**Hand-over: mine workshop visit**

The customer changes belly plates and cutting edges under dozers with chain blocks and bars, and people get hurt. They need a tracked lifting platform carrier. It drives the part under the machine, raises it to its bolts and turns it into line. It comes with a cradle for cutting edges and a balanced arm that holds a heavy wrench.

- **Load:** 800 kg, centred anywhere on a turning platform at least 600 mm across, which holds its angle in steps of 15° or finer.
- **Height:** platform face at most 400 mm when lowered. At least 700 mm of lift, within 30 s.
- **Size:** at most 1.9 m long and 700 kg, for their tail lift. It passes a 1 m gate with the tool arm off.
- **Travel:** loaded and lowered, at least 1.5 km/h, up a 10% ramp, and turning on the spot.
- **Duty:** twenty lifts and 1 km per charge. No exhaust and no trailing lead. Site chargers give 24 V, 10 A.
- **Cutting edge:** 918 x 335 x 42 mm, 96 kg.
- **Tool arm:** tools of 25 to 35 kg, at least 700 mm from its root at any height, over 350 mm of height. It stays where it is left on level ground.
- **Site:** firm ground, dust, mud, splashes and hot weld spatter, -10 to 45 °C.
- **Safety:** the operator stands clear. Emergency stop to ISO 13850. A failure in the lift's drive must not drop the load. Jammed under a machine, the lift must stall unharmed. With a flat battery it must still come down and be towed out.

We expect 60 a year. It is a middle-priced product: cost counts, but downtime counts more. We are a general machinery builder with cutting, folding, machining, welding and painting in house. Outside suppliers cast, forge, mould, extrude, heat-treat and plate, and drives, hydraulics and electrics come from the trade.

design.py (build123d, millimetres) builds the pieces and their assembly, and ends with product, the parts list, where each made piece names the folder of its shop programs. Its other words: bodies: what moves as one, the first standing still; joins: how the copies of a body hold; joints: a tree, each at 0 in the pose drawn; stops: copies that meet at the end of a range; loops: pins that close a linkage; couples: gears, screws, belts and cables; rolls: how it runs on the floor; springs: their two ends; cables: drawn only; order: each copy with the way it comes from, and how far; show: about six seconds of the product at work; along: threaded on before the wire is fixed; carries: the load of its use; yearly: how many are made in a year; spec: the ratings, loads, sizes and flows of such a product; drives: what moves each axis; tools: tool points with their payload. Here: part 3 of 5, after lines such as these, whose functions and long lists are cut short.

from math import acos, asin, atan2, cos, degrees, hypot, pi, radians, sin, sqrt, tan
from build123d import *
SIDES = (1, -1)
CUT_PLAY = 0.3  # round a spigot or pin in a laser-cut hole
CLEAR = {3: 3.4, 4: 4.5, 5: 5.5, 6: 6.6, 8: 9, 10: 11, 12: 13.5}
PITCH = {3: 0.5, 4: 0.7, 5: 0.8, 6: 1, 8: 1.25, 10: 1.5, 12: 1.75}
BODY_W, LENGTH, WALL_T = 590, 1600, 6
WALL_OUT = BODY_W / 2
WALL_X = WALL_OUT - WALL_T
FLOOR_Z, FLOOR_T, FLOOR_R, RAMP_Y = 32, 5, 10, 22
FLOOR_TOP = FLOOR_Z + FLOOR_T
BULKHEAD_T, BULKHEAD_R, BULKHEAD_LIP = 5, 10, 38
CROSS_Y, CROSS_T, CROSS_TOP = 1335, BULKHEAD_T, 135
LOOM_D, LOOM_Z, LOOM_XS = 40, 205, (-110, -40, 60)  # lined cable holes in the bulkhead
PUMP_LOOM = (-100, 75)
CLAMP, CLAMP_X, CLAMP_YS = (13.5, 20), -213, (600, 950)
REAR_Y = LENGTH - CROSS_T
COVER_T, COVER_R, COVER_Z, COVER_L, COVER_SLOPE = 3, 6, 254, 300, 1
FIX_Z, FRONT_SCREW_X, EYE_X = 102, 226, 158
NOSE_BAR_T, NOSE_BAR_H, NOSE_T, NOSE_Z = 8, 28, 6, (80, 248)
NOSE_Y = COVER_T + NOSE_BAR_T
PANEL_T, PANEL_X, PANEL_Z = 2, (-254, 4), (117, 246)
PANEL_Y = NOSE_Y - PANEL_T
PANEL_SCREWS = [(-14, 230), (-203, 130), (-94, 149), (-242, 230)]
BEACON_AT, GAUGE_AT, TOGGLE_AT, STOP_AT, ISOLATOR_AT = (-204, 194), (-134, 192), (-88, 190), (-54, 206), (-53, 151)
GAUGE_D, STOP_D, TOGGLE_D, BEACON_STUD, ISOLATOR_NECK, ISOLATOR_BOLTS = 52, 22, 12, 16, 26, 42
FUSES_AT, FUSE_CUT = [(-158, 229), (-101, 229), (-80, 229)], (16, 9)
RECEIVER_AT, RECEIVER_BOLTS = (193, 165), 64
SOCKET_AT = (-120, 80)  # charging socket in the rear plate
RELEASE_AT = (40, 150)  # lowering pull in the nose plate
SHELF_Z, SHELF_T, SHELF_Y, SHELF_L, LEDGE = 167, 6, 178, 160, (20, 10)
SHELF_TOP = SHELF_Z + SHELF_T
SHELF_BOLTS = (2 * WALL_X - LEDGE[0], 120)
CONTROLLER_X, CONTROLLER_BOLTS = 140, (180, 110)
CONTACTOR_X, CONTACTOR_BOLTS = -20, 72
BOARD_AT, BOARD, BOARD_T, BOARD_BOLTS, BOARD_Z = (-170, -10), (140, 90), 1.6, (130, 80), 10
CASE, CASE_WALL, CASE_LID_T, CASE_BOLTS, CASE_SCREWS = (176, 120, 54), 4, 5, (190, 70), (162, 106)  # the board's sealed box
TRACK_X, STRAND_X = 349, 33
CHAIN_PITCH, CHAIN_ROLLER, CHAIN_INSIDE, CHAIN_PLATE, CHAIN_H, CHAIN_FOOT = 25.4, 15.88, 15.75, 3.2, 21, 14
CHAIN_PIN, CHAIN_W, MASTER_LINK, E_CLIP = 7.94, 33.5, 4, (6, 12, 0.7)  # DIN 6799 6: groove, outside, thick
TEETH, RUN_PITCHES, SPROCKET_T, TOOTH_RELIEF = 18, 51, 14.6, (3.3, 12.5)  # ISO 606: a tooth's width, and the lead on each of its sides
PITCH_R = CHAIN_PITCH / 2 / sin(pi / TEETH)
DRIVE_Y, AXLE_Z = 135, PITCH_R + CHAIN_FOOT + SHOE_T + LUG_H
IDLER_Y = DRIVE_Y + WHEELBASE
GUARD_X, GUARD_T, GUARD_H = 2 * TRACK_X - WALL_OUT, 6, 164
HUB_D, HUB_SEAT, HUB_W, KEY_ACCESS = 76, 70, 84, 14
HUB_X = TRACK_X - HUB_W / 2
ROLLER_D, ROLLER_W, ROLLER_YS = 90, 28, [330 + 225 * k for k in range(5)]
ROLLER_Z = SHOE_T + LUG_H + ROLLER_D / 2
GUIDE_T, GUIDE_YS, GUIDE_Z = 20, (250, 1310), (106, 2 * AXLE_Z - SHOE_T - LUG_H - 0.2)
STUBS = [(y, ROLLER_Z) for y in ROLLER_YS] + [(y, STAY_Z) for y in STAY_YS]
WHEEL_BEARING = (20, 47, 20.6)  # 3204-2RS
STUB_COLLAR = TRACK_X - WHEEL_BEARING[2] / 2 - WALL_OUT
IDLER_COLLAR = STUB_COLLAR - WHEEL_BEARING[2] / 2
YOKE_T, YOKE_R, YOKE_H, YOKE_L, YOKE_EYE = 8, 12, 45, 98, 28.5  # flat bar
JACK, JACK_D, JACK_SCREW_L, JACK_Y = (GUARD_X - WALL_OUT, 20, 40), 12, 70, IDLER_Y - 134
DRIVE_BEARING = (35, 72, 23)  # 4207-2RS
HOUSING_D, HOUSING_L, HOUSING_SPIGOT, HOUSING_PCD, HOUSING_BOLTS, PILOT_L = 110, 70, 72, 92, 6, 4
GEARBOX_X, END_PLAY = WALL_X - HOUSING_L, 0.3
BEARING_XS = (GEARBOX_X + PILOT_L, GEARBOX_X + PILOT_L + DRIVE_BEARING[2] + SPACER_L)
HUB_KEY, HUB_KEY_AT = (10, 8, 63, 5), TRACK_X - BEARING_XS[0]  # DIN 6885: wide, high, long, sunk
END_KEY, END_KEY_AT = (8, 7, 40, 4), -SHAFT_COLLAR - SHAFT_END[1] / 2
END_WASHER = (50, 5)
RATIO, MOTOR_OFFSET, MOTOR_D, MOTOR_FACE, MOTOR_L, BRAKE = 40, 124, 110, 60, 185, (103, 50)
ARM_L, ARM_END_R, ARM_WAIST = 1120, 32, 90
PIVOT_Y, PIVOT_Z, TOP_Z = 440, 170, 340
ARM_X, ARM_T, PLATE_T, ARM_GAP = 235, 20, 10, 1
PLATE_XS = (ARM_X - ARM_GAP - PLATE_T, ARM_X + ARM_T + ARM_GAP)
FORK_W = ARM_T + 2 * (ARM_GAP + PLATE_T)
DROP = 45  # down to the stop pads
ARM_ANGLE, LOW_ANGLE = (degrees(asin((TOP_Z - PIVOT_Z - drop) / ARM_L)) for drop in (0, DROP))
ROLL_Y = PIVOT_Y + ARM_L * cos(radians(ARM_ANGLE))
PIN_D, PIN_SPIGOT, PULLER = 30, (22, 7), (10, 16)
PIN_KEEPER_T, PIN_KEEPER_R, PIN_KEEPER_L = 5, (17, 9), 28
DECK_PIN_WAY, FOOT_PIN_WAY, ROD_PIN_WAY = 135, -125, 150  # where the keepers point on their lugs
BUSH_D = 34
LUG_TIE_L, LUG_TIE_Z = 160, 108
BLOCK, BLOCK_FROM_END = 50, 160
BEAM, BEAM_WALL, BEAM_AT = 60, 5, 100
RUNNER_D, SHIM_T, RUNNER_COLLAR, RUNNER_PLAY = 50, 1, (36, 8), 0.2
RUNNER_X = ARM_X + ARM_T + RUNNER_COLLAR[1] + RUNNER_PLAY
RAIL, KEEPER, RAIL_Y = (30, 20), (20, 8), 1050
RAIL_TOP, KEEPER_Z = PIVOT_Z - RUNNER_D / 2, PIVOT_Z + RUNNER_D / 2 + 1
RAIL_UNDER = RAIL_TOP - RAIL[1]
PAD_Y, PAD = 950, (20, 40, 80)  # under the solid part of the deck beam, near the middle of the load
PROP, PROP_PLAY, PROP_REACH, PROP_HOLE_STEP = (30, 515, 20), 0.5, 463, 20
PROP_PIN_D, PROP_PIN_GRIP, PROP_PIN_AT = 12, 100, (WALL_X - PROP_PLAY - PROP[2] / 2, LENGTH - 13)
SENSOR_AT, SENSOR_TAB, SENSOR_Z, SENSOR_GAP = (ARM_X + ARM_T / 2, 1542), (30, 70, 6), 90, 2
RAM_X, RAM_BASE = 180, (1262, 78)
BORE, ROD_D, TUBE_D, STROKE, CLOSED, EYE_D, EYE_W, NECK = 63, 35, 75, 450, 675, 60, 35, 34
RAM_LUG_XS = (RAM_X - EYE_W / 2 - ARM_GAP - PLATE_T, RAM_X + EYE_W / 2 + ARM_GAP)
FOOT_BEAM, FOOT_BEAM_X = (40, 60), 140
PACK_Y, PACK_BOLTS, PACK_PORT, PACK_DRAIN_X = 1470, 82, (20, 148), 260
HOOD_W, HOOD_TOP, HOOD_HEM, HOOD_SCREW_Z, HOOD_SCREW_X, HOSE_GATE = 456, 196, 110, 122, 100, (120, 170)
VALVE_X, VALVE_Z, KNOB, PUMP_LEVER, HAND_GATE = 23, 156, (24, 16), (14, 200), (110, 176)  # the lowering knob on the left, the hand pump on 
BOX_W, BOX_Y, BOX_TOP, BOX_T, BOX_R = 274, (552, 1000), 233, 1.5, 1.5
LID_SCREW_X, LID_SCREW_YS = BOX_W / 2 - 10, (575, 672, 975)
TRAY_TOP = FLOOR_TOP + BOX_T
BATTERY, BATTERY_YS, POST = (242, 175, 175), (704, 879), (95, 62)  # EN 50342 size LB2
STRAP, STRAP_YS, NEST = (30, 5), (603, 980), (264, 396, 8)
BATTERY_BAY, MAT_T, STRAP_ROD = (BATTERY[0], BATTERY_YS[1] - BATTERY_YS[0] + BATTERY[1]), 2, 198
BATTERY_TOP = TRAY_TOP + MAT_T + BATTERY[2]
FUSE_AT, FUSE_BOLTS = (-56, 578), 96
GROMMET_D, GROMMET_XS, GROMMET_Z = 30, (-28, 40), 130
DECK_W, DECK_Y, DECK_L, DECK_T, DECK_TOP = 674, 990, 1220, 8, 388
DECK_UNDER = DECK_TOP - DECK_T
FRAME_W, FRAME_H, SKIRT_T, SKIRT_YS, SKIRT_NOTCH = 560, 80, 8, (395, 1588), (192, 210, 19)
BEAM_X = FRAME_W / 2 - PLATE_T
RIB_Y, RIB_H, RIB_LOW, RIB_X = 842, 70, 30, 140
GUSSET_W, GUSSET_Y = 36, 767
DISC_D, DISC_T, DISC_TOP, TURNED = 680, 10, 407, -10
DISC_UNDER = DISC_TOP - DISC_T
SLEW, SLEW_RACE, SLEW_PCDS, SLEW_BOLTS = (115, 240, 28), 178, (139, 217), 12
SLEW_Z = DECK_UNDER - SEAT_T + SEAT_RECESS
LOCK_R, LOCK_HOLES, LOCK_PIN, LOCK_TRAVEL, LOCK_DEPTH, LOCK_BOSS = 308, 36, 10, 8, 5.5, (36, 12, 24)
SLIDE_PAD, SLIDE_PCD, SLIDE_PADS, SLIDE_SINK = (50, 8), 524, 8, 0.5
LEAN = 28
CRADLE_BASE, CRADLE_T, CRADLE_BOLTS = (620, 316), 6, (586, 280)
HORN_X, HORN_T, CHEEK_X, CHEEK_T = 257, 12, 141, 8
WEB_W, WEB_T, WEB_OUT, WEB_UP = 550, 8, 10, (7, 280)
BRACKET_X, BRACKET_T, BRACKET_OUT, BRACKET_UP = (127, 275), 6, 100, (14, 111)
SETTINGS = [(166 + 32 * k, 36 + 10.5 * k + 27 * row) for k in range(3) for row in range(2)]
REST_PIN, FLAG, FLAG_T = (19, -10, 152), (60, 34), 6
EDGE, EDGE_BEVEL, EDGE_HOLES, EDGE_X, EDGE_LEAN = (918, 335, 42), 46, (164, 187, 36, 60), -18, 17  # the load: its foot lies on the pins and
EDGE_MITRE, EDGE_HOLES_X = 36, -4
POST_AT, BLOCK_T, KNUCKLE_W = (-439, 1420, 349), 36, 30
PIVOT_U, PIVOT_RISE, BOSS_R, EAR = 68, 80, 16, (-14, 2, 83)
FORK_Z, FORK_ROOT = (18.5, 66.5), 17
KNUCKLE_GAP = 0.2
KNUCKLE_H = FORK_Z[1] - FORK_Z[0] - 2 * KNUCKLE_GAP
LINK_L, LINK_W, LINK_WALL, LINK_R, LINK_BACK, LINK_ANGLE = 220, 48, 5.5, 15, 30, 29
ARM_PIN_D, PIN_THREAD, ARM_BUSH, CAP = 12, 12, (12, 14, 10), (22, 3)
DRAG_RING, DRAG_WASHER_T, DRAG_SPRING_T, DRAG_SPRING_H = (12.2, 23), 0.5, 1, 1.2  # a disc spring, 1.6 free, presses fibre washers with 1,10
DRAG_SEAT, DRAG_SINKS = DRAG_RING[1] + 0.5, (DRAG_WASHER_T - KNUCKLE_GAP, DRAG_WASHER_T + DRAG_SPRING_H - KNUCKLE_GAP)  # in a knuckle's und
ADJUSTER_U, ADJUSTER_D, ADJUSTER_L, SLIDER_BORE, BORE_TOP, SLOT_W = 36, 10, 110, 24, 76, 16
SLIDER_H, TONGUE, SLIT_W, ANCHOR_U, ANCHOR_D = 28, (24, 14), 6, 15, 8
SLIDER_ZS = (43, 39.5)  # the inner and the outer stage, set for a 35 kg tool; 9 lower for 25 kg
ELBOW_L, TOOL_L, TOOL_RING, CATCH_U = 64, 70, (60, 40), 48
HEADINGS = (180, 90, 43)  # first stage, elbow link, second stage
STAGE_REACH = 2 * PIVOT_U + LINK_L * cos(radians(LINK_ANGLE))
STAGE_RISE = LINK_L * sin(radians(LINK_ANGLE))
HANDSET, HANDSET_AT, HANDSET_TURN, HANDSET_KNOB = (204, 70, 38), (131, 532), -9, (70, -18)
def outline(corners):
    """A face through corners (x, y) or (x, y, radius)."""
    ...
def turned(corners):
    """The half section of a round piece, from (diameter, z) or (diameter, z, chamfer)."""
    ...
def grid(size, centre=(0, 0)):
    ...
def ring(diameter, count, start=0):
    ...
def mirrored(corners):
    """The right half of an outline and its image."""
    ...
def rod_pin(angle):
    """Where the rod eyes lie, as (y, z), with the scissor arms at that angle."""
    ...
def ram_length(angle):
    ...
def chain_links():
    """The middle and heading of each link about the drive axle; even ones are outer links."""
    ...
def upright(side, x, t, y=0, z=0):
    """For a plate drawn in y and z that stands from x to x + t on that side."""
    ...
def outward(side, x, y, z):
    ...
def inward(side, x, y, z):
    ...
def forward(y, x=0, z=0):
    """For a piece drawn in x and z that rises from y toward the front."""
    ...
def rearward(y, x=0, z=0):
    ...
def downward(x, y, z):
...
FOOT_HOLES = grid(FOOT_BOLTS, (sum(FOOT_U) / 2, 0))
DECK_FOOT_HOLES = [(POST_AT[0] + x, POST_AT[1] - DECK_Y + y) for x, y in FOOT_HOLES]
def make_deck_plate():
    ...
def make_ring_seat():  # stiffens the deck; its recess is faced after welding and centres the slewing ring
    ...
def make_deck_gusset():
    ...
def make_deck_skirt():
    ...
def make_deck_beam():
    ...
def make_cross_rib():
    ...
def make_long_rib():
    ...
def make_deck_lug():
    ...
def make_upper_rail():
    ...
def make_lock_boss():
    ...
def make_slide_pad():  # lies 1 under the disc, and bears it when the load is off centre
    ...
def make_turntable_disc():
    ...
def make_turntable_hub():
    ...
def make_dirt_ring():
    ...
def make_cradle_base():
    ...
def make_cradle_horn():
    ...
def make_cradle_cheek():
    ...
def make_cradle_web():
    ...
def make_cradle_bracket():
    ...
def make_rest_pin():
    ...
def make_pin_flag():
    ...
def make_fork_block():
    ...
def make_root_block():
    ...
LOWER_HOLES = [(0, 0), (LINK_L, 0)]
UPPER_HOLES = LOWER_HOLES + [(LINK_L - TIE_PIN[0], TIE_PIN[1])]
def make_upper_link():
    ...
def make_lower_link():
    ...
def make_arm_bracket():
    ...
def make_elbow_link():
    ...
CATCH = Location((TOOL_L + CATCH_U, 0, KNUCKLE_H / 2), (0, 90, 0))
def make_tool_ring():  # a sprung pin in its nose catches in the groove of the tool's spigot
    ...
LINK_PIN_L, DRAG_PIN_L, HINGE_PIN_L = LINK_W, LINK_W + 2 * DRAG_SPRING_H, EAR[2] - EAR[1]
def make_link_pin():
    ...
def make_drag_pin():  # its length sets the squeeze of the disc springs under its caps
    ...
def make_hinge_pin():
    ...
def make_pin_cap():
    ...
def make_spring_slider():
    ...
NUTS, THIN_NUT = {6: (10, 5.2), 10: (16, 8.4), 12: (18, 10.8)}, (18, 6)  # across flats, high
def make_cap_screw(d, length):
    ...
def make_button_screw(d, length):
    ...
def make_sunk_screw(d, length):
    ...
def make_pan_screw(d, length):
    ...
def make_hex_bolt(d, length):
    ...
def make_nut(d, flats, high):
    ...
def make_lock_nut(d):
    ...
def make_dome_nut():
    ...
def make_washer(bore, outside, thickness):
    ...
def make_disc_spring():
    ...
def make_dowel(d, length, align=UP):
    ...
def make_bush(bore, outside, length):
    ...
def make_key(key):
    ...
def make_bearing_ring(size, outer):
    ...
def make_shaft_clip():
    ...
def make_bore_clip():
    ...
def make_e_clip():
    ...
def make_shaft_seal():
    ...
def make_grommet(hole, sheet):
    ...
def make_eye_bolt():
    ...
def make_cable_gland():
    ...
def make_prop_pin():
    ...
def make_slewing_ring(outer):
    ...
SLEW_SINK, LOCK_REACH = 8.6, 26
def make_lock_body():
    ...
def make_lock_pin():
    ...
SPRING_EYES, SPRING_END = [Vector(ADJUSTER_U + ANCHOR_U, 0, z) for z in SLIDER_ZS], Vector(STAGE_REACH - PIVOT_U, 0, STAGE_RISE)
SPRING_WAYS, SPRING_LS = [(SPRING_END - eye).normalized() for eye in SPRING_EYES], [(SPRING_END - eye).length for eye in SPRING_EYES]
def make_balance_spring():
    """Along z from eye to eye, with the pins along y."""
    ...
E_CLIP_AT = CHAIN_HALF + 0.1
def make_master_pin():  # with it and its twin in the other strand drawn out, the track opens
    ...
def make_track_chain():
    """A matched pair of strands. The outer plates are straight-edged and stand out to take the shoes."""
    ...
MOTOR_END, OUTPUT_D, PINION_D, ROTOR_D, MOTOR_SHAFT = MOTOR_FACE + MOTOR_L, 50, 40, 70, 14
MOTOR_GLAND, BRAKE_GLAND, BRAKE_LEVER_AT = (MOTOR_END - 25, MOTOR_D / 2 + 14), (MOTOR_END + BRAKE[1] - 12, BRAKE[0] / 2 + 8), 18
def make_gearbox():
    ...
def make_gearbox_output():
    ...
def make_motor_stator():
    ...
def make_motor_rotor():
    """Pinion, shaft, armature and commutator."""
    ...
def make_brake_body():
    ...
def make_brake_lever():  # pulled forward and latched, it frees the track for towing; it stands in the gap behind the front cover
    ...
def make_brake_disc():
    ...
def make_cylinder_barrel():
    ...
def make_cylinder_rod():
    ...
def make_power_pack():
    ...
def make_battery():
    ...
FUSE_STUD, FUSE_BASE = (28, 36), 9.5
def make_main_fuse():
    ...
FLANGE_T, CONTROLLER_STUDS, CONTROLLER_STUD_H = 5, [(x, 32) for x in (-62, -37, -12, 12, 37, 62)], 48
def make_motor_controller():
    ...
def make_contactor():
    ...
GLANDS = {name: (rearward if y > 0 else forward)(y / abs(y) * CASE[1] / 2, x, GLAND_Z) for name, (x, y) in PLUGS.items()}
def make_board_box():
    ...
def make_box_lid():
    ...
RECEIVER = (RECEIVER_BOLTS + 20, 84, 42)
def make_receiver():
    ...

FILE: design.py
def make_receiver_plug():
    with BuildPart() as plug:
        with Locations((0, 18 - RECEIVER[1] / 2 - 12)):
            Box(RECEIVER[0] - 20, 24, RECEIVER[2] - 8, align=DOWN)
    return plug.part


def make_sensor():
    with BuildPart() as sensor:
        Cylinder(12 / 2, 60, align=DOWN)
    return sensor.part


# Panel devices seat on the panel's front at z = 0.
def make_beacon_base():
    with BuildPart() as base:
        revolve(turned([(0, 6), (78, 6), (78, 0), (BEACON_STUD, 0), (BEACON_STUD, -16), (0, -16)]), Axis.Z)
    return base.part


def make_beacon_lens():
    with BuildPart() as lens:
        revolve(turned([(0, 46), (67, 46), (72, 14), (77, 14), (77, 6), (0, 6)]), Axis.Z)
        fillet(lens.edges().sort_by(Axis.Z)[-1], 5)
    return lens.part


def make_battery_gauge():
    with BuildPart() as gauge:
        revolve(turned([(0, 4), (48, 4), (50, 7), (58, 7, 1.5), (58, 0), (GAUGE_D, 0), (GAUGE_D, -44, 2), (0, -44)]), Axis.Z)
        with Locations((0, 8, 4)):
            with GridLocations(2.8, 0, 10, 1):
                Box(1.8, 7, 1, mode=Mode.SUBTRACT)  # charge bar
        with Locations((-2, -8, 4)):
            Box(20, 6, 1.6, mode=Mode.SUBTRACT)  # hour meter
    return gauge.part


def make_panel_nut(thread, outside, high):
    with BuildPart() as nut:
        Cylinder(outside / 2, high, align=DOWN)
        with PolarLocations(outside / 2, 8):
            Hole(1.2)
        Hole(thread / 2)
    return nut.part


def make_stop_body():
    with BuildPart() as body:
        revolve(turned([(0, 11), (29.5, 11, 1), (29.5, 0), (STOP_D, 0), (STOP_D, -13), (0, -13)]), Axis.Z)
    return body.part


def make_stop_head():
    with BuildPart() as head:
        revolve(turned([(0, 33), (26, 33), (28, 34), (40, 32), (40, 20, 1.5), (18, 20), (18, 11), (0, 11)]), Axis.Z)
        fillet(head.edges().filter_by(GeomType.CIRCLE).group_by(SortBy.RADIUS)[-1].sort_by(Axis.Z)[-1], 4)
    return head.part


def make_stop_contacts():
    with BuildPart() as contacts:
        with Locations((0, 0, -13)):
            Box(29, 29, 6, align=DOWN)
            with GridLocations(10, 0, 2, 1):
                Box(9.7, 36, 34, align=DOWN)
    return contacts.part


def make_toggle_switch():
    with BuildPart() as switch:
        with Locations((0, 0, -PANEL_T)):
            Box(17.5, 29, 26, align=DOWN)
            Cylinder(TOGGLE_D / 2, 12, align=UP)
        with Locations(Location((0, 0, 8), (-8, 0, 0))):
            Cone(2.2, 3.2, 19, align=UP)
    return switch.part


def make_toggle_guard():
    with BuildPart() as guard:
        with BuildSketch(Plane.YZ):
            add(outline([(-13, 0), (31, 0), (31, 14, 3), (25, 40, 3), (5, 40, 2), (5, 34), (11, 30), (11, 1), (-13, 1)]))
        extrude(amount=8.5, both=True)
        with Locations((0, 12, 1)):
            Box(14, 22, 34, align=UP, mode=Mode.SUBTRACT)
        Hole((TOGGLE_D + CUT_PLAY) / 2, 2)
    return guard.part


ISOLATOR_STUD, ISOLATOR_DEEP = 12, 62


def make_isolator_body():
    with BuildPart() as body:
        with BuildSketch(Plane.XY.offset(-PANEL_T)):
            SlotCenterToCenter(ISOLATOR_BOLTS, 14, rotation=90)
            with GridLocations(0, ISOLATOR_BOLTS, 1, 2):
                Circle(4 / 2, mode=Mode.SUBTRACT)
        extrude(amount=-8)
        revolve(turned([(0, 14), (ISOLATOR_NECK, 14, 1), (ISOLATOR_NECK, -PANEL_T), (34, -PANEL_T), (34, -12), (46, -14), (46, -42, 2), (0, -42)]), Axis.Z)
        with Locations((ISOLATOR_STUD, 0, -ISOLATOR_DEEP), (-ISOLATOR_STUD, 0, -ISOLATOR_DEEP)):
            Cylinder(5, 24, align=UP)
    return body.part


def make_isolator_plate():
    with BuildPart() as plate:
        with BuildSketch():
            with Locations((9, 0)):
                RectangleRounded(54, 52, 5)
            Circle((ISOLATOR_NECK + CUT_PLAY) / 2, mode=Mode.SUBTRACT)
            with Locations((0, ISOLATOR_BOLTS / 2), (0, -ISOLATOR_BOLTS / 2), (26, 14)):
                Circle(CLEAR[4] / 2, mode=Mode.SUBTRACT)
        extrude(amount=2)
        with BuildSketch(Plane.YZ.offset(-18)):
            add(outline([(-21, 0), (-2, 0), (-2, 34, 6), (-21, 34, 6)]))  # padlock tab
            with Locations((-11.5, 24)):
                Circle(4, mode=Mode.SUBTRACT)
        extrude(amount=2.5)
    return plate.part


def make_isolator_lever():
    with BuildPart() as lever:
        with BuildSketch(Plane.XY.offset(24)):
            add(outline([(38, 4, 3), (8, 9, 10), (-20, 7, 4), (-24, -19, 2), (-18, -20, 2), (-14, -5, 2), (6, -9, 10), (38, -4, 3)]))
        extrude(amount=9)
        with Locations((0, 0, 14)):
            Cylinder(10, 20, align=UP)
            Cylinder(3.5, 22, align=UP)
        with Locations(Location((0, 0, 36), (0, 0, 80))):
            Box(8, 1.2, 2.4, mode=Mode.SUBTRACT)  # the screw's slot
    return lever.part


def make_panel_fuse():
    with BuildPart() as holder:
        Box(FUSE_CUT[0] + 4, FUSE_CUT[1] + 3, 3, align=UP)
        Box(FUSE_CUT[0] - 4, FUSE_CUT[1] - 3, 7, align=UP)
        Box(FUSE_CUT[0] - 0.2, FUSE_CUT[1] - 0.2, 28, align=DOWN)
        with BuildSketch(Plane.XZ):
            Polygon(*mirrored([(FUSE_CUT[0] / 2 - 0.2, -PANEL_T - 5), (FUSE_CUT[0] / 2 + 0.5, -PANEL_T)]))  # barbs
        extrude(amount=2, both=True)
    return holder.part


def make_release_pull():  # lowers the lift from the front; it seats on the nose plate
    with BuildPart() as pull:
        revolve(turned([(0, 29), (KNOB[0], 29, 2), (KNOB[0], 13), (8, 13), (8, 3), (30, 3, 1), (30, 0), (STOP_D, 0), (STOP_D, -13), (0, -13)]), Axis.Z)
    return pull.part


def make_charge_socket():
    with BuildPart() as socket:
        revolve(turned([(16, 3), (30, 3, 1), (30, 0), (STOP_D, 0), (STOP_D, -28), (0, -28), (0, -12), (16, -12)]), Axis.Z)
    return socket.part


def handset_case():
    length, width, high = HANDSET
    with BuildPart() as case:
        with Locations((0, 0, 4)):
            Box(length - 16, width - 8, high - 7, align=UP)
        fillet(case.edges().filter_by(Axis.Z), 12)
    return case.part


def make_handset_case():
    length, width, high = HANDSET
    with BuildPart() as case:
        add(handset_case())
        with Locations((-4, 0, high - 6)):
            Box(104, width - 22, 3, align=UP, mode=Mode.SUBTRACT)
        with Locations((-72, 0, high - 4)):
            Box(22, width - 26, 1, align=UP, mode=Mode.SUBTRACT)  # label well
        with Locations((*HANDSET_KNOB, high - 11)):
            Cylinder(15, 8, align=UP, mode=Mode.SUBTRACT)
        with Locations((2, 0, high - 9)):
            with GridLocations(4.2, width - 8, 19, 2):
                Box(2, 3, 13, mode=Mode.SUBTRACT)  # grip ribs
    return case.part


def make_handset_boot():
    length, width, high = HANDSET
    with BuildPart() as boot:
        Box(length, width, high + 2, align=UP)
        fillet(boot.edges().filter_by(Axis.Z), 18)
        fillet(boot.edges().group_by(Axis.Z)[0] + boot.edges().group_by(Axis.Z)[-1], 5)
        with BuildSketch(Plane.XZ):
            add(outline(mirrored([(length / 2 - 32, 15, 16), (length / 2 - 16, high + 4)])))
        extrude(amount=width, both=True, mode=Mode.SUBTRACT)
        add(handset_case(), mode=Mode.SUBTRACT)
    return boot.part


def make_handset_keys():
    with BuildPart() as keys:
        with Locations((-4, 0, HANDSET[2] - 6)):
            Box(102, HANDSET[1] - 24, 1, align=UP)
            with GridLocations(25, 23, 4, 2):
                Cylinder(8, 5, align=UP)
    return keys.part


def make_handset_knob():
    with BuildPart() as knob:
        with Locations(Location((*HANDSET_KNOB, HANDSET[2] - 11), (0, 0, 60))):
            Cylinder(10, 8, align=UP)
            Box(24, 6, 13, align=UP)
    return knob.part


def make_handset_stop():
    with BuildPart() as stop:
        with Locations((72, 12, HANDSET[2] - 3)):
            Cylinder(10, 9, align=UP)
    return stop.part


EDGE_UP = SETTINGS[-1][1] + REST_PIN[0] / 2
EDGE_OUT = WEB_OUT + (WEB_UP[1] - EDGE_UP) * tan(radians(EDGE_LEAN))


def make_cutting_edge():
    (length, width, thick), (pitch, up, hole, sink) = EDGE, EDGE_HOLES
    nose = (BRACKET_OUT - BRACKET_T - EDGE_OUT) / cos(radians(EDGE_LEAN))
    with BuildPart() as edge:
        with BuildSketch(Plane.YZ):
            add(outline([(0, 0), (width, 0), (width, thick, 8), (EDGE_BEVEL, thick), (0, nose)]))
        extrude(amount=length / 2, both=True)
        with BuildSketch():
            Polygon((length / 2, 0), (length / 2, width), (length / 2 - EDGE_MITRE, width))
        extrude(amount=thick, mode=Mode.SUBTRACT)
        with Locations((EDGE_HOLES_X, up, thick)):
            with GridLocations(pitch, 0, 5, 1):
                CounterSinkHole(hole / 2, sink / 2, counter_sink_angle=60)
    return edge.part


# ---------------------------------------------------------------- where the links lie

def lift_frames():
    outer = Location((0, PIVOT_Y, PIVOT_Z), (ARM_ANGLE, 0, 0))
    inner = Location((0, PIVOT_Y, TOP_Z), (-ARM_ANGLE, 0, 0))
    return outer, inner


def pin_place(side, x, at, keeper_way, head=-1):
    """A lift pin whose keeper lies on the face at x and points that way. It goes in from inside, unless head is 1."""
    return Plane((side * x, *at), Vector(0, 1, 0).rotate(Axis.X, keeper_way), (head * side, 0, 0)).location


def handed(side, x, y, z):
    """For a piece drawn for the right side, which is turned over for the left."""
    return Location((side * x, y, z), (0, 0 if side > 0 else 180, 0))


OUTER, INNER = lift_frames()
ROD_AT, RAM_L = rod_pin(ARM_ANGLE), ram_length(ARM_ANGLE)
RAM_WAY = Vector(0, ROD_AT[0] - RAM_BASE[0], ROD_AT[1] - RAM_BASE[1]).normalized()
RAMS = [Plane((s * RAM_X, *RAM_BASE), (0, RAM_WAY.Z, -RAM_WAY.Y), RAM_WAY).location for s in SIDES]
MIDDLE = ((PIVOT_Y + ROLL_Y) / 2, (PIVOT_Z + TOP_Z) / 2)
FORK_OUT = PLATE_XS[0] + FORK_W

TABLE = Location((0, DECK_Y, DISC_UNDER), (0, 0, TURNED))
CRADLE = TABLE * Pos(0, 0, DISC_T + CRADLE_T)
SLOPE = CRADLE * Rot(90 - LEAN, 0, 0)
SLEW_AT = downward(0, DECK_Y, SLEW_Z)
LOCK_AT = downward(LOCK_R, DECK_Y, DECK_UNDER - LOCK_BOSS[1])
REST_AT = SETTINGS[-1]
HANDSET_PLACE = Location((*HANDSET_AT, DECK_TOP), (0, 0, HANDSET_TURN))

STAGE_1 = Location(POST_AT, (0, 0, HEADINGS[0]))
END_BLOCK = Location((STAGE_REACH, 0, STAGE_RISE), (0, 0, 180))
ELBOW = Location((STAGE_1 * END_BLOCK).position, (0, 0, HEADINGS[1]))

STAGE_2 = Location((ELBOW * Pos(ELBOW_L, 0, 0)).position, (0, 0, HEADINGS[2]))
TOOL = Location((STAGE_2 * END_BLOCK).position, (0, 0, HEADINGS[2]))
STAGES = (STAGE_1, STAGE_2)
BLOCKS = [stage * end for stage in STAGES for end in (Pos(), END_BLOCK)]
KNUCKLE = Pos(0, 0, FORK_Z[0] + KNUCKLE_GAP)
UPPER_LINKS = [stage * Location((PIVOT_U, 0, PIVOT_RISE), (0, -LINK_ANGLE, 0)) for stage in STAGES]
LOWER_LINKS = [stage * Location((PIVOT_U, 0, 0), (0, -LINK_ANGLE, 0)) * Rot(180, 0, 0) for stage in STAGES]
LINK_PINS = [link * forward(LINK_PIN_L / 2, *at) for upper, lower in zip(UPPER_LINKS, LOWER_LINKS) for link, holes in ((upper, UPPER_HOLES), (lower, LOWER_HOLES[1:])) for at in holes]
DRAG_PINS = [link * forward(DRAG_PIN_L / 2) for link in LOWER_LINKS]
HINGE_PINS = [block * Pos(0, 0, EAR[1]) for block in BLOCKS]
CAPS = [pin * end for pins, length in ((LINK_PINS, LINK_PIN_L), (DRAG_PINS, DRAG_PIN_L), (HINGE_PINS, HINGE_PIN_L)) for pin in pins for end in (Pos(0, 0, length), Rot(180, 0, 0))]
BLOCK_BUSHES = [block * forward(y, PIVOT_U, z) for block in BLOCKS for y in (-SLOT_W / 2, BLOCK_T / 2) for z in (PIVOT_RISE, 0)]
HINGE_BUSHES = [block * KNUCKLE * Pos(0, 0, z) for block in BLOCKS for z in (KNUCKLE_H - DRAG_SINKS[1] - ARM_BUSH[2], DRAG_SINKS[0])]
DRAG_WASHERS = [block * Pos(0, 0, z) for block in BLOCKS for z in (FORK_Z[1] - DRAG_WASHER_T, FORK_Z[0])]
DRAG_WASHERS += [link * face for link in LOWER_LINKS for face in (forward(-BLOCK_T / 2), rearward(BLOCK_T / 2))]
DRAG_SPRINGS = [block * KNUCKLE * Pos(0, 0, KNUCKLE_H - DRAG_SINKS[1]) for block in BLOCKS]
DRAG_SPRINGS += [link * face for link in LOWER_LINKS for face in (forward(-LINK_W / 2), rearward(LINK_W / 2))]
PLUNGERS = [LOCK_AT, TOOL * KNUCKLE * CATCH]

SHOES = [Plane((s * TRACK_X, DRIVE_Y + at.X - CHAIN_FOOT * sin(radians(heading)), AXLE_Z + at.Y + CHAIN_FOOT * cos(radians(heading))), (1, 0, 0), (0, -sin(radians(heading)), cos(radians(heading)))).location
         for s in SIDES for at, heading in chain_links()[::2]]
DRIVES = [outward(s, GEARBOX_X, DRIVE_Y, AXLE_Z) for s in SIDES]
SHAFTS = [outward(s, BEARING_XS[0], DRIVE_Y, AXLE_Z) for s in SIDES]
WHEEL_BEARINGS = [outward(s, WALL_OUT + STUB_COLLAR, y, ROLLER_Z) for s in SIDES for y in ROLLER_YS]
WHEEL_BEARINGS += [outward(s, TRACK_X + k * WHEEL_BEARING[2], IDLER_Y, AXLE_Z) for s in SIDES for k in (-1, 0)]
BORE_CLIPS = [at * Pos(0, 0, WHEEL_BEARING[2]) for at in WHEEL_BEARINGS[:10] + WHEEL_BEARINGS[11::2]]
IDLER_ENDS = [at for s in SIDES for at in (inward(s, WALL_X, IDLER_Y, AXLE_Z), outward(s, GUARD_X + GUARD_T, IDLER_Y, AXLE_Z))]
JACKS = [rearward(JACK_Y + JACK[1] / 2, s * TRACK_X, AXLE_Z) for s in SIDES]
GUARD_FIXINGS = STUBS + [(JACK_Y, AXLE_Z)]
MASTER_PINS = [Plane((s * (TRACK_X + k * STRAND_X), DRIVE_Y + MASTER_LINK * CHAIN_PITCH, AXLE_Z + PITCH_R), (0, 0, 1), (s, 0, 0)).location for s in SIDES for k in (-1, 1)]
SCISSOR_PINS = [at for s in SIDES for at in (pin_place(s, PLATE_XS[0], (PIVOT_Y, PIVOT_Z), ARM_ANGLE), pin_place(s, FORK_OUT, MIDDLE, ARM_ANGLE, 1), pin_place(s, PLATE_XS[0], (PIVOT_Y, TOP_Z), DECK_PIN_WAY))]
RUNNER_PINS = [pin_place(s, PLATE_XS[0], (ROLL_Y, TOP_Z), ARM_ANGLE + 180) for s in SIDES]
CYLINDER_PINS = [pin_place(s, RAM_LUG_XS[0], at, angle) for s in SIDES for at, angle in ((RAM_BASE, FOOT_PIN_WAY), (ROD_AT, ROD_PIN_WAY - ARM_ANGLE))]
LIFT_PINS = SCISSOR_PINS + RUNNER_PINS + CYLINDER_PINS
RUNNER_AXLES = [outward(s, ARM_X + ARM_T, ROLL_Y, PIVOT_Z) for s in SIDES]
RUNNERS = [outward(s, x, ROLL_Y, z) for s in SIDES for x, z in ((RUNNER_X, PIVOT_Z), (ARM_X, TOP_Z))]
PIVOT_BUSHES = [outward(s, ARM_X, *at) for s in SIDES for at in ((PIVOT_Y, PIVOT_Z), MIDDLE, (PIVOT_Y, TOP_Z))] + RUNNERS
COVER_FIXINGS = [forward(0, s * FRONT_SCREW_X, FIX_Z) for s in SIDES]
COVER_FIXINGS += [face(y, s * HOOD_SCREW_X, HOOD_SCREW_Z) for face, y in ((forward, CROSS_Y - COVER_T), (rearward, LENGTH + COVER_T)) for s in SIDES]
PACK = Pos(0, PACK_Y, FLOOR_TOP)
SHELF = Pos(0, SHELF_Y, SHELF_TOP)
BOARD_BOX = SHELF * Pos(*BOARD_AT)
SENSOR_TOP = PIVOT_Z - ARM_END_R - SENSOR_GAP


def panel(at, out=0):
    return forward(PANEL_Y - out, *at)


if __name__ == "__main__":
    def copies(piece, places):
        return [place * piece for place in places]

    def both(piece, place):
        return [place(s) * piece for s in SIDES]

    assembly = Compound(children=[
        Pos() * make_floor(),  # Floor-1
        *both(make_side_wall(), lambda s: upright(s, WALL_X, WALL_T)),  # Side wall
        forward(NOSE_Y + NOSE_T) * make_nose_plate(),  # Nose plate-1
        forward(NOSE_Y, 0, FIX_Z) * make_nose_bar(),  # Nose bar-1
        Pos() * make_bulkhead(),  # Bulkhead-1
        forward(CROSS_Y + CROSS_T) * make_cross_member(),  # Cross member-1
        forward(LENGTH) * make_rear_plate(),  # Rear plate-1
        *both(make_pivot_lug(), lambda s: upright(s, ARM_X, ARM_T)),  # Pivot lug
        *both(make_lug_tie(), lambda s: Pos(s * (WALL_X + ARM_X + ARM_T) / 2, COVER_L + LUG_TIE_L / 2, LUG_TIE_Z)),  # Lug tie
        *copies(make_cylinder_lug(), [upright(s, x, PLATE_T) for s in SIDES for x in RAM_LUG_XS]),  # Cylinder lug
        *both(make_foot_beam(), lambda s: outward(s, FOOT_BEAM_X, CROSS_Y - FOOT_BEAM[0] / 2, FLOOR_TOP + FOOT_BEAM[1] / 2)),  # Foot beam
        *both(make_lower_rail(), lambda s: handed(s, *PROP_PIN_AT, RAIL_TOP - RAIL[1] / 2)),  # Lower rail
        *both(make_rail_keeper(), lambda s: handed(s, *PROP_PIN_AT, KEEPER_Z + KEEPER[1] / 2)),  # Rail keeper
        *both(make_stop_pad(), lambda s: Pos(s * (WALL_X - PAD[0] / 2), PAD_Y, DECK_UNDER - FRAME_H - DROP)),  # Stop pad
        *both(make_shelf_ledge(), lambda s: Pos(s * SHELF_BOLTS[0] / 2, SHELF_Y, SHELF_Z)),  # Shelf ledge
        Pos(*SENSOR_AT, SENSOR_Z) * make_sensor_tab(),  # Sensor tab-1
        *copies(make_stub_axle(), [outward(s, WALL_OUT, *at) for s in SIDES for at in STUBS]),  # Stub axle
        *both(make_jack_block(), lambda s: handed(s, TRACK_X, JACK_Y, AXLE_Z)),  # Jack block

        *both(make_bearing_housing(), lambda s: outward(s, GEARBOX_X, DRIVE_Y, AXLE_Z)),  # Bearing housing
        *copies(make_drive_shaft(), SHAFTS),  # Drive shaft
        *copies(make_bearing_ring(DRIVE_BEARING, False), [outward(s, x, DRIVE_Y, AXLE_Z) for s in SIDES for x in BEARING_XS]),  # Drive bearing inner
        *copies(make_bearing_ring(DRIVE_BEARING, True), [outward(s, x, DRIVE_Y, AXLE_Z) for s in SIDES for x in BEARING_XS]),  # Drive bearing outer
        *copies(make_bearing_spacer(), [at * Pos(0, 0, DRIVE_BEARING[2]) for at in SHAFTS]),  # Bearing spacer
        *copies(make_outer_spacer(), [at * Pos(0, 0, DRIVE_BEARING[2]) for at in SHAFTS]),  # Outer spacer
        *both(make_shaft_seal(), lambda s: inward(s, WALL_OUT - 1, DRIVE_Y, AXLE_Z)),  # Shaft seal
        *copies(make_key(HUB_KEY), [at * key_plane(*KEYWAYS[0]).location for at in SHAFTS]),  # Hub key
        *copies(make_key(END_KEY), [at * key_plane(*KEYWAYS[1]).location for at in SHAFTS]),  # Gearbox key
        *copies(make_gearbox(), DRIVES),  # Gearbox
        *copies(make_gearbox_output(), DRIVES),  # Gearbox output
        *copies(make_motor_stator(), DRIVES),  # Motor stator
        *copies(make_motor_rotor(), DRIVES),  # Motor rotor
        *copies(make_brake_body(), DRIVES),  # Brake body
        *copies(make_brake_disc(), DRIVES),  # Brake disc
        *both(make_brake_lever(), lambda s: Pos(s * (GEARBOX_X - MOTOR_OFFSET), DRIVE_Y + MOTOR_END + BRAKE_LEVER_AT, AXLE_Z)),  # Brake lever
        *copies(make_cap_screw(8, 90), [at * Pos(*xy, HOUSING_L + WALL_T) for at in DRIVES for xy in ring(HOUSING_PCD, HOUSING_BOLTS)]),  # Housing screw
        *both(make_drive_hub(), lambda s: outward(s, HUB_X, DRIVE_Y, AXLE_Z)),  # Drive hub
        *both(make_idler_hub(), lambda s: outward(s, HUB_X, IDLER_Y, AXLE_Z)),  # Idler hub
        *copies(make_sprocket_plate(), [upright(s, TRACK_X + k * STRAND_X - SPROCKET_T / 2, SPROCKET_T, y, AXLE_Z) for y in (DRIVE_Y, IDLER_Y) for s in SIDES for k in (-1, 1)]),  # Sprocket plate
        *both(make_end_washer(), lambda s: outward(s, HUB_X + HUB_W, DRIVE_Y, AXLE_Z)),  # End washer
        *both(make_hex_bolt(12, 25), lambda s: outward(s, HUB_X + HUB_W + END_WASHER[1], DRIVE_Y, AXLE_Z)),  # Shaft bolt
        *copies(make_road_roller(), [outward(s, TRACK_X - ROLLER_W / 2, y, ROLLER_Z) for s in SIDES for y in ROLLER_YS]),  # Road roller
        *copies(make_bearing_ring(WHEEL_BEARING, False), WHEEL_BEARINGS),  # Wheel bearing inner
        *copies(make_bearing_ring(WHEEL_BEARING, True), WHEEL_BEARINGS),  # Wheel bearing outer
        *copies(make_bore_clip(), BORE_CLIPS),  # Bore circlip
        *copies(make_axle_sleeve(), [outward(s, GUARD_X - STUB_COLLAR, *at) for s in SIDES for at in STUBS]),  # Axle sleeve
        *both(make_top_guide(), lambda s: upright(s, TRACK_X - GUIDE_T / 2, GUIDE_T)),  # Top guide
        *both(make_idler_axle(), lambda s: outward(s, WALL_OUT, IDLER_Y, AXLE_Z)),  # Idler axle
        *both(make_idler_sleeve(), lambda s: outward(s, GUARD_X - IDLER_COLLAR, IDLER_Y, AXLE_Z)),  # Idler sleeve
        *copies(make_washer(10.5, 20, 2), IDLER_ENDS),  # Idler washer
        *copies(make_button_screw(10, 20), [at * Pos(0, 0, 2) for at in IDLER_ENDS]),  # Idler screw
        *both(make_idler_yoke(), lambda s: Pos(s * TRACK_X, IDLER_Y, AXLE_Z)),  # Idler yoke
        *both(make_hex_bolt(JACK_D, JACK_SCREW_L), lambda s: rearward(IDLER_Y - YOKE_L + YOKE_T, s * TRACK_X, AXLE_Z)),  # Jack screw
        *copies(make_nut(JACK_D, *NUTS[JACK_D]), JACKS),  # Jack nut
        *copies(make_nut(JACK_D, *THIN_NUT), [at * Pos(0, 0, NUTS[JACK_D][1]) for at in JACKS]),  # Jack lock nut
        *both(make_track_chain(), lambda s: upright(1, s * TRACK_X, 0, DRIVE_Y, AXLE_Z)),  # Track chain
        *copies(make_track_shoe(), SHOES),  # Track shoe
        *copies(make_master_pin(), MASTER_PINS),  # Master pin
        *copies(make_e_clip(), [at * Pos(0, 0, z) for at in MASTER_PINS for z in (E_CLIP_AT, -E_CLIP_AT - E_CLIP[2])]),  # Master clip
        *both(make_track_guard(), lambda s: upright(s, GUARD_X, GUARD_T)),  # Track guard
        *copies(make_button_screw(10, 20), [outward(s, GUARD_X + GUARD_T, *at) for s in SIDES for at in GUARD_FIXINGS]),  # Guard screw

        Pos() * make_battery_tray(),  # Battery tray-1
        *copies(make_battery(), [Location((0, y, TRAY_TOP + MAT_T), (0, 0, 180 * k)) for k, y in enumerate(BATTERY_YS)]),  # Battery
        Pos(0, sum(STRAP_YS) / 2, BATTERY_TOP) * make_battery_strap(),  # Battery strap-1
        Pos(0, sum(STRAP_YS) / 2, TRAY_TOP) * make_battery_mat(),  # Battery mat-1
        Pos(0, sum(STRAP_YS) / 2, TRAY_TOP) * make_battery_nest(),  # Battery nest-1
        *copies(make_dowel(6, STRAP_ROD, DOWN), [Pos(0, y, FLOOR_Z + STRAP_ROD) for y in STRAP_YS]),  # Strap rod
        *copies(make_lock_nut(6), [Pos(0, y, z) for z in (TRAY_TOP + NEST[2], BATTERY_TOP + STRAP[1]) for y in STRAP_YS]),  # Strap nut
        Pos(*FUSE_AT, TRAY_TOP) * make_main_fuse(),  # Main fuse-1
        *copies(make_cap_screw(6, 16), [Pos(*at, TRAY_TOP + FUSE_BASE) for at in FLOOR_TAPS[2:]]),  # Fuse screw
        *copies(make_grommet(GROMMET_D, BOX_T), [forward(BOX_Y[0], x, GROMMET_Z) for x in GROMMET_XS]),  # Box grommet
        *copies(make_grommet(LOOM_D, BULKHEAD_T), [rearward(COVER_L, x, LOOM_Z) for x in LOOM_XS] + [forward(CROSS_Y, *PUMP_LOOM)]),  # Loom grommet
        Pos(0, LID_YS[0], BOX_TOP) * make_fuse_lid(),  # Fuse lid-1
        Location((0, LID_YS[1], BOX_TOP), (0, 0, 180)) * make_battery_lid(),  # Battery lid-1
        *copies(make_pan_screw(4.2, 9.5), [Pos(s * LID_SCREW_X, y, BOX_TOP) for y in LID_SCREW_YS for s in SIDES]),  # Lid screw
        PACK * make_power_pack(),  # Power pack-1
        *copies(make_button_screw(10, 20), [downward(*at, FLOOR_Z) for at in PACK_HOLES]),  # Pack screw
        Pos(*SENSOR_AT, SENSOR_TOP) * make_sensor(),  # Height sensor-1
        *copies(make_nut(12, 17, 4), [Pos(*SENSOR_AT, SENSOR_Z + SENSOR_TAB[2]), downward(*SENSOR_AT, SENSOR_Z)]),  # Sensor nut
        rearward(LENGTH, *SOCKET_AT) * make_charge_socket(),  # Charge socket-1
        *copies(make_loom_clamp(), [(forward if x < 0 else rearward)(y, x, FLOOR_TOP) for x, y in CLAMP_TAPS]),  # Loom clamp
        *copies(make_washer(6.4, 18, 1.6), [Pos(*at, FLOOR_TOP + CLAMP[0]) for at in CLAMP_TAPS]),  # Clamp washer
        *copies(make_cap_screw(6, 20), [Pos(*at, FLOOR_TOP + CLAMP[0] + 1.6) for at in CLAMP_TAPS]),  # Clamp screw
        Pos() * make_rear_cover(),  # Rear cover-1
        *both(make_service_prop(), lambda s: handed(s, *PROP_PIN_AT, RAIL_UNDER - PROP_PLAY - PROP[2] / 2)),  # Service prop
        *both(make_prop_pin(), lambda s: Pos(s * PROP_PIN_AT[0], PROP_PIN_AT[1], KEEPER_Z + KEEPER[1])),  # Prop pin

        Pos(0, SHELF_Y, SHELF_Z) * make_shelf(),  # Shelf-1
        *copies(make_cap_screw(6, 16), [SHELF * Pos(*at) for at in grid(SHELF_BOLTS)]),  # Shelf screw
        SHELF * Pos(CONTROLLER_X, 0) * make_motor_controller(),  # Motor controller-1
        SHELF * Pos(CONTACTOR_X, 0) * make_contactor(),  # Main contactor-1
        *copies(make_pan_screw(5, 12), [SHELF * Pos(*at, FLANGE_T) for at in SWITCHGEAR_HOLES]),  # Switchgear screw
        BOARD_BOX * make_board_box(),  # Board box-1
        *copies(make_cable_gland(), [BOARD_BOX * at for at in GLANDS.values()]),  # Cable gland
        BOARD_BOX * Pos(0, 0, BOARD_Z) * make_interface_board(),  # Interface board-1
        *copies(make_pan_screw(3, 6), [BOARD_BOX * Pos(*at, BOARD_Z + BOARD_T) for at in grid(BOARD_BOLTS)]),  # Board screw
        BOARD_BOX * Pos(0, 0, CASE[2]) * make_box_lid(),  # Box lid-1
        *copies(make_pan_screw(4, 12), [BOARD_BOX * Pos(*at, CASE[2] + CASE_LID_T) for at in grid(CASE_SCREWS)]),  # Box screw
        forward(NOSE_Y + NOSE_T, *RECEIVER_AT) * make_receiver(),  # Radio receiver-1
        forward(NOSE_Y + NOSE_T, *RECEIVER_AT) * make_receiver_plug(),  # Receiver plug-1
        *both(make_pan_screw(5, 16), lambda s: forward(NOSE_Y, RECEIVER_AT[0] + s * RECEIVER_BOLTS / 2, RECEIVER_AT[1])),  # Receiver screw
        forward(NOSE_Y) * make_control_panel(),  # Control panel-1
        *copies(make_pan_screw(4, 10), [panel(at) for at in PANEL_SCREWS] + [panel((ISOLATOR_AT[0], ISOLATOR_AT[1] + s * ISOLATOR_BOLTS / 2), 2) for s in SIDES]),  # Panel screw
        panel(BEACON_AT) * make_beacon_base(),  # Beacon base-1
        panel(BEACON_AT) * make_beacon_lens(),  # Beacon lens-1
        panel(BEACON_AT, -PANEL_T) * make_panel_nut(BEACON_STUD, 24, 6),  # Beacon nut-1
        panel(GAUGE_AT) * make_battery_gauge(),  # Battery gauge-1
        panel(GAUGE_AT, -PANEL_T) * make_panel_nut(GAUGE_D, 60, 8),  # Gauge nut-1
        panel(STOP_AT) * make_stop_body(),  # Stop button-1
        panel(STOP_AT) * make_stop_head(),  # Stop head-1
        panel(STOP_AT) * make_stop_contacts(),  # Stop contacts-1
        *copies(make_panel_nut(STOP_D, 29, 6), [panel(STOP_AT, -PANEL_T), rearward(REAR_Y, *SOCKET_AT), forward(NOSE_Y + NOSE_T, *RELEASE_AT)]),  # Panel nut
        forward(NOSE_Y, *RELEASE_AT) * make_release_pull(),  # Release pull-1
        panel(TOGGLE_AT) * make_toggle_switch(),  # Toggle switch-1
        panel(TOGGLE_AT) * make_toggle_guard(),  # Toggle guard-1
        panel(TOGGLE_AT, 1) * make_nut(TOGGLE_D, 14, 3),  # Toggle nut-1
        panel(ISOLATOR_AT) * make_isolator_body(),  # Isolator body-1
        panel(ISOLATOR_AT) * make_isolator_plate(),  # Isolator plate-1
        panel(ISOLATOR_AT) * Rot(0, 0, -36) * make_isolator_lever(),  # Isolator lever-1
        *copies(make_panel_fuse(), [panel(at) for at in FUSES_AT]),  # Panel fuse
        Pos() * make_front_cover(),  # Front cover-1
        forward(0) * make_brow(),  # Brow-1
        *copies(make_washer(6.4, 18, 1.6), COVER_FIXINGS),  # Cover washer
        *copies(make_pan_screw(6, 12), [at * Pos(0, 0, 1.6) for at in COVER_FIXINGS]),  # Cover screw
        *both(make_hex_bolt(6, 10), cover_screw_place),  # Top screw
        *both(make_eye_bolt(), lambda s: forward(0, s * EYE_X, FIX_Z) * Rot(0, 0, 15)),  # Eye bolt

        *copies(make_outer_arm(), [OUTER * upright(s, x, PLATE_T) for s in SIDES for x in PLATE_XS]),  # Outer arm
        *copies(make_arm_block(), [OUTER * outward(s, ARM_X - ARM_GAP, y, 0) for s in SIDES for y in (BLOCK_FROM_END, ARM_L - BLOCK_FROM_END)]),  # Arm block
        OUTER * outward(1, 0, ARM_L - BLOCK_FROM_END, 0) * make_arm_tie(),  # Arm tie-1
        *both(make_inner_arm(), lambda s: INNER * outward(s, ARM_X, 0, 0)),  # Inner arm
        INNER * outward(1, 0, BEAM_AT, 0) * make_lift_beam(),  # Lift beam-1
        *copies(make_rod_lug(), [INNER * upright(s, x, PLATE_T) for s in SIDES for x in RAM_LUG_XS]),  # Rod lug
        *copies(make_runner(), RUNNERS),  # Runner
        *copies(make_runner_axle(), RUNNER_AXLES),  # Runner axle
        *copies(make_washer(PIN_D + 0.1, 42, SHIM_T), [at * Pos(0, 0, RUNNER_CLIP - SHIM_T - RUNNER_PLAY / 2) for at in RUNNER_AXLES]),  # Runner shim
        *copies(make_shaft_clip(), [at * Pos(0, 0, RUNNER_CLIP) for at in RUNNER_AXLES]),  # Pin circlip
        *copies(make_bush(PIN_D, BUSH_D, ARM_T), PIVOT_BUSHES),  # Pivot bush
        *copies(make_scissor_pin(), SCISSOR_PINS),  # Scissor pin
        *copies(make_runner_pin(), RUNNER_PINS),  # Runner pin
        *copies(make_cylinder_pin(), CYLINDER_PINS),  # Cylinder pin
        *copies(make_pin_keeper(), LIFT_PINS),  # Pin keeper
        *copies(make_cap_screw(6, 12), [at * Pos(PIN_KEEPER_L, 0, PIN_KEEPER_T) for at in LIFT_PINS]),  # Keeper screw
        *copies(make_cylinder_barrel(), RAMS),  # Cylinder barrel
        *copies(make_cylinder_rod(), [at * Pos(0, 0, RAM_L - CLOSED) for at in RAMS]),  # Cylinder rod

        Pos(0, DECK_Y, DECK_UNDER) * make_deck_plate(),  # Deck plate-1
        *copies(make_deck_skirt(), [forward(y + SKIRT_T, 0, DECK_UNDER) for y in SKIRT_YS]),  # Deck skirt
        *both(make_deck_beam(), lambda s: upright(s, BEAM_X, PLATE_T, 0, DECK_UNDER)),  # Deck beam
        forward(RIB_Y + SKIRT_T, 0, DECK_UNDER) * make_cross_rib(),  # Cross rib-1
        *both(make_long_rib(), lambda s: upright(s, RIB_X, SKIRT_T, 0, DECK_UNDER)),  # Long rib
        *copies(make_deck_lug(), [upright(s, x, PLATE_T) for s in SIDES for x in PLATE_XS]),  # Deck lug
        *both(make_upper_rail(), lambda s: Pos(s * (ARM_X + ARM_T / 2), (RAIL_Y + SKIRT_YS[1]) / 2, DECK_UNDER)),  # Upper rail
        Pos(LOCK_R, DECK_Y, DECK_UNDER - LOCK_BOSS[1]) * make_lock_boss(),  # Lock boss-1
        *both(make_deck_gusset(), lambda s: (forward if s > 0 else rearward)(GUSSET_Y, s * FRAME_W / 2, DECK_UNDER)),  # Deck gusset
        downward(0, DECK_Y, DECK_UNDER) * make_ring_seat(),  # Ring seat-1
        *copies(make_lock_body(), PLUNGERS),  # Index body
        *copies(make_lock_pin(), PLUNGERS),  # Index pin
        SLEW_AT * make_slewing_ring(True),  # Slewing ring outer-1
        SLEW_AT * Rot(0, 0, -TURNED) * make_slewing_ring(False),  # Slewing ring inner-1
        *copies(make_cap_screw(8, 30), [SLEW_AT * Pos(*at, SLEW[2] - SLEW_SINK) for at in ring(SLEW_PCDS[1], SLEW_BOLTS)]),  # Ring screw
        Pos(0, DECK_Y, DECK_TOP) * make_dirt_ring(),  # Dirt ring-1

        *copies(make_slide_pad(), [Pos(x, DECK_Y + y, DECK_TOP) for x, y in ring(SLIDE_PCD, SLIDE_PADS)]),  # Slide pad
        *copies(make_sunk_screw(6, 16), [Pos(x, DECK_Y + y, DECK_TOP + SLIDE_PAD[1] - SLIDE_SINK) for x, y in ring(SLIDE_PCD, SLIDE_PADS)]),  # Pad screw
        TABLE * Pos(0, 0, SLEW_Z - DISC_UNDER) * make_turntable_hub(),  # Turntable hub-1
        TABLE * make_turntable_disc(),  # Turntable disc-1
        *copies(make_sunk_screw(8, 55), [TABLE * Pos(*at, DISC_T) for at in ring(SLEW_PCDS[0], SLEW_BOLTS)]),  # Disc screw

        TABLE * Pos(0, 0, DISC_T) * make_cradle_base(),  # Cradle base-1
        *both(make_cradle_horn(), lambda s: CRADLE * upright(s, HORN_X, HORN_T)),  # Cradle horn
        *both(make_cradle_cheek(), lambda s: CRADLE * upright(s, CHEEK_X, CHEEK_T)),  # Cradle cheek
        SLOPE * Pos(0, 0, WEB_OUT - WEB_T) * make_cradle_web(),  # Cradle web-1
        *copies(make_cradle_bracket(), [SLOPE * Pos(0, 0, BRACKET_OUT - BRACKET_T), SLOPE * Location((0, 0, BRACKET_OUT), (0, 180, 0))]),  # Cradle bracket
        *both(make_rest_pin(), lambda s: SLOPE * Pos(s * REST_AT[0], REST_AT[1])),  # Rest pin
        *both(make_pin_flag(), lambda s: SLOPE * Location((s * REST_AT[0], REST_AT[1], BRACKET_OUT), (0, 0, 48))),  # Pin flag
        *copies(make_washer(13, 24, 2.5), [CRADLE * Pos(*at) for at in grid(CRADLE_BOLTS)]),  # Cradle washer
        *copies(make_hex_bolt(12, 20), [CRADLE * Pos(*at, 2.5) for at in grid(CRADLE_BOLTS)]),  # Cradle bolt
        SLOPE * Location((EDGE_X, EDGE_UP, EDGE_OUT), (-EDGE_LEAN, 0, 0)) * make_cutting_edge(),  # Cutting edge-1

        Pos(*POST_AT) * KNUCKLE * make_arm_bracket(),  # Arm bracket-1
        *copies(make_cap_screw(10, 50), [Pos(*POST_AT) * KNUCKLE * Pos(*at, KNUCKLE_H) for at in FOOT_HOLES]),  # Bracket screw
        *copies(make_lock_nut(10), [downward(x, DECK_Y + y, DECK_UNDER) for x, y in DECK_FOOT_HOLES]),  # Bracket nut
        *copies(make_root_block(), BLOCKS[::2]),  # Root block
        *copies(make_fork_block(), BLOCKS[1::2]),  # Fork block
        *copies(make_upper_link(), UPPER_LINKS),  # Upper link
        *copies(make_lower_link(), LOWER_LINKS),  # Lower link
        ELBOW * KNUCKLE * make_elbow_link(),  # Elbow link-1
        TOOL * KNUCKLE * make_tool_ring(),  # Tool ring-1
        *copies(make_bush(*ARM_BUSH), BLOCK_BUSHES + HINGE_BUSHES),  # Arm bush
        *copies(make_link_pin(), LINK_PINS),  # Link pin
        *copies(make_drag_pin(), DRAG_PINS),  # Drag pin
        *copies(make_hinge_pin(), HINGE_PINS),  # Hinge pin
        *copies(make_washer(*DRAG_RING, DRAG_WASHER_T), DRAG_WASHERS),  # Friction washer
        *copies(make_disc_spring(), DRAG_SPRINGS),  # Disc spring
        *copies(make_pin_cap(), CAPS),  # Pin cap
        *copies(make_button_screw(6, 12), [at * Pos(0, 0, CAP[1]) for at in CAPS]),  # Pivot screw
        *copies(make_dowel(ANCHOR_D, TONGUE[1]), [at * forward(TONGUE[1] / 2, ADJUSTER_U + ANCHOR_U, z) for at, z in zip(STAGES, SLIDER_ZS)]),  # Anchor dowel
        *copies(make_spring_slider(), [at * Pos(ADJUSTER_U, 0, z) for at, z in zip(STAGES, SLIDER_ZS)]),  # Spring slider
        *copies(make_dowel(ADJUSTER_D, ADJUSTER_L, DOWN), [at * Pos(ADJUSTER_U, 0, PIVOT_RISE + BOSS_R + 11) for at in STAGES]),  # Adjuster rod
        *copies(make_dome_nut(), [at * Pos(ADJUSTER_U, 0, PIVOT_RISE + BOSS_R) for at in STAGES]),  # Dome nut
        *copies(make_lock_nut(ADJUSTER_D), [at * downward(ADJUSTER_U, 0, BORE_TOP) for at in STAGES]),  # Adjuster nut
        *copies(make_balance_spring(), [at * Plane(eye, (-pull.Z, 0, pull.X), pull).location for at, eye, pull in zip(STAGES, SPRING_EYES, SPRING_WAYS)]),  # Balance spring

        HANDSET_PLACE * make_handset_boot(),  # Handset boot-1
        HANDSET_PLACE * make_handset_case(),  # Handset case-1
        HANDSET_PLACE * make_handset_keys(),  # Handset keys-1
        HANDSET_PLACE * make_handset_knob(),  # Handset knob-1
        HANDSET_PLACE * make_handset_stop(),  # Handset stop-1
    ])


# ---------------------------------------------------------------- product

S355, S235, ALLOY = "structural steel S355", "mild steel S235", "aluminium 6061-T6"
RED, YELLOW, LEMON, DARK, RUBY = "#d5202f paint", "#d9a41e paint", "#efe23f paint", "#3b3736 paint", "#c4203a anodised"

MADE = [
    (S355, RED, ["Floor", "Side wall", "Nose plate", "Nose bar", "Bulkhead", "Cross member", "Rear plate", "Pivot lug", "Lug tie", "Cylinder lug", "Foot beam", "Lower rail", "Rail keeper", "Stop pad", "Shelf ledge",
                 "Sensor tab", "Stub axle", "Jack block", "Deck plate", "Deck skirt", "Deck beam", "Cross rib", "Long rib", "Deck lug", "Deck gusset", "Ring seat", "Lock boss"]),
    ("wear steel 450 HB", RED, ["Upper rail"]),
    (S235, RED, ["Front cover", "Brow", "Rear cover"]),
    (S355, YELLOW, ["Outer arm", "Inner arm", "Arm block", "Arm tie", "Lift beam", "Rod lug", "Service prop"]),
    (S355, LEMON, ["Cradle base", "Cradle horn", "Cradle cheek", "Cradle web", "Cradle bracket", "Rest pin", "Pin flag"]),
    (S355, DARK, ["Track guard"]),
    (S355, "#6e5d52 paint", ["Turntable disc"]),
    (S355, "blackened steel", ["Track shoe", "Drive hub", "Idler hub"]),
    ("wear steel 450 HB", "blackened steel", ["Sprocket plate"]),
    (S355, "zinc steel", ["Bearing housing", "Axle sleeve", "Idler sleeve", "Bearing spacer", "Outer spacer", "End washer", "Idler yoke", "Pin keeper", "Battery strap", "Turntable hub", "Spring slider"]),
    ("alloy steel 42CrMo4", "zinc steel", ["Drive shaft", "Idler axle", "Road roller", "Runner", "Runner axle", "Scissor pin", "Runner pin", "Cylinder pin"]),
    ("stainless steel 420", "stainless steel", ["Link pin", "Drag pin", "Hinge pin"]),
    ("galvanised steel DX51D", "zinc steel", ["Battery tray", "Fuse lid", "Battery lid"]),
    ("aluminium 5052-H32", "aluminium", ["Shelf"]),
    ("aluminium 5052-H32", LEMON, ["Control panel"]),  # the stop button's yellow background
    (ALLOY, RUBY, ["Arm bracket", "Root block", "Fork block", "Upper link", "Lower link", "Elbow link", "Tool ring"]),
    ("acetal (POM)", "black plastic", ["Top guide", "Battery nest", "Slide pad", "Loom clamp"]),
    (ALLOY, "black anodised", ["Pin cap"]),
    ("rubber NBR", "black rubber", ["Battery mat"]),
    ("felt", "grey felt", ["Dirt ring"]),
    ("FR4", "green", ["Interface board"]),
]

# Screws without a lock nut go in with medium threadlocker, which is not listed among the joins
STANDARD = {
    "ISO4762 M6x12": ["Keeper screw"], "ISO4762 M6x16": ["Fuse screw", "Shelf screw"], "ISO4762 M6x20": ["Clamp screw"], "ISO4762 M8x30": ["Ring screw"], "ISO4762 M8x90": ["Housing screw"],
    "ISO4762 M10x50": ["Bracket screw"], "ISO7380 M6x12": ["Pivot screw"], "ISO7380 M10x20": ["Guard screw", "Idler screw", "Pack screw"], "ISO10642 M6x16": ["Pad screw"], "ISO10642 M8x55": ["Disc screw"],
    "ISO7045 M3x6": ["Board screw"], "ISO7045 M4x10": ["Panel screw"], "ISO7045 M4x12": ["Box screw"], "ISO7045 M5x12": ["Switchgear screw"], "ISO7045 M5x16": ["Receiver screw"], "ISO7045 M6x12": ["Cover screw"],
    "ISO4017 M6x10": ["Top screw"], "ISO4017 M12x20": ["Cradle bolt"], "ISO4017 M12x25": ["Shaft bolt"], "ISO4017 M12x70": ["Jack screw"], "TAPPING 4.2x9.5": ["Lid screw"], "ROD M6x198": ["Strap rod"], "ROD M10x110": ["Adjuster rod"],
    "ISO4032 M12": ["Jack nut"], "ISO4035 M12": ["Jack lock nut"], "ISO7040 M6": ["Strap nut"], "ISO7040 M10": ["Adjuster nut", "Bracket nut"], "DIN1587 M10": ["Dome nut"],
    "ISO7089 M10": ["Idler washer"], "ISO7089 M12": ["Cradle washer"], "ISO2338 8x14": ["Anchor dowel"], "DIN6799 6": ["Master clip"], "GLAND M12": ["Cable gland"],
}


def xyz(at):
    return [round(v, 4) for v in (at.position if isinstance(at, Location) else at)]


def thread(male, d, start, end, pitch=None, at=(0, 0)):
    return {"male": male, "d": d, "pitch": pitch or PITCH[d], "from": [*at, start], "to": [*at, end]}


def unit(name, **parts):
    """The pieces of one bought unit: material, finish, grams and their threads."""
    return {piece.replace("_", " "): {"bought": name, "material": material, "finish": finish, "grams": grams, **({"threads": threads} if threads else {})}
            for piece, (material, finish, grams, *threads) in parts.items()}


PIECES = {name: {"folder": name.lower().replace(" ", "_"), "material": material, "finish": finish} for material, finish, names in MADE for name in names}
PIECES |= {name: {"bought": size} for size, names in STANDARD.items() for name in names}
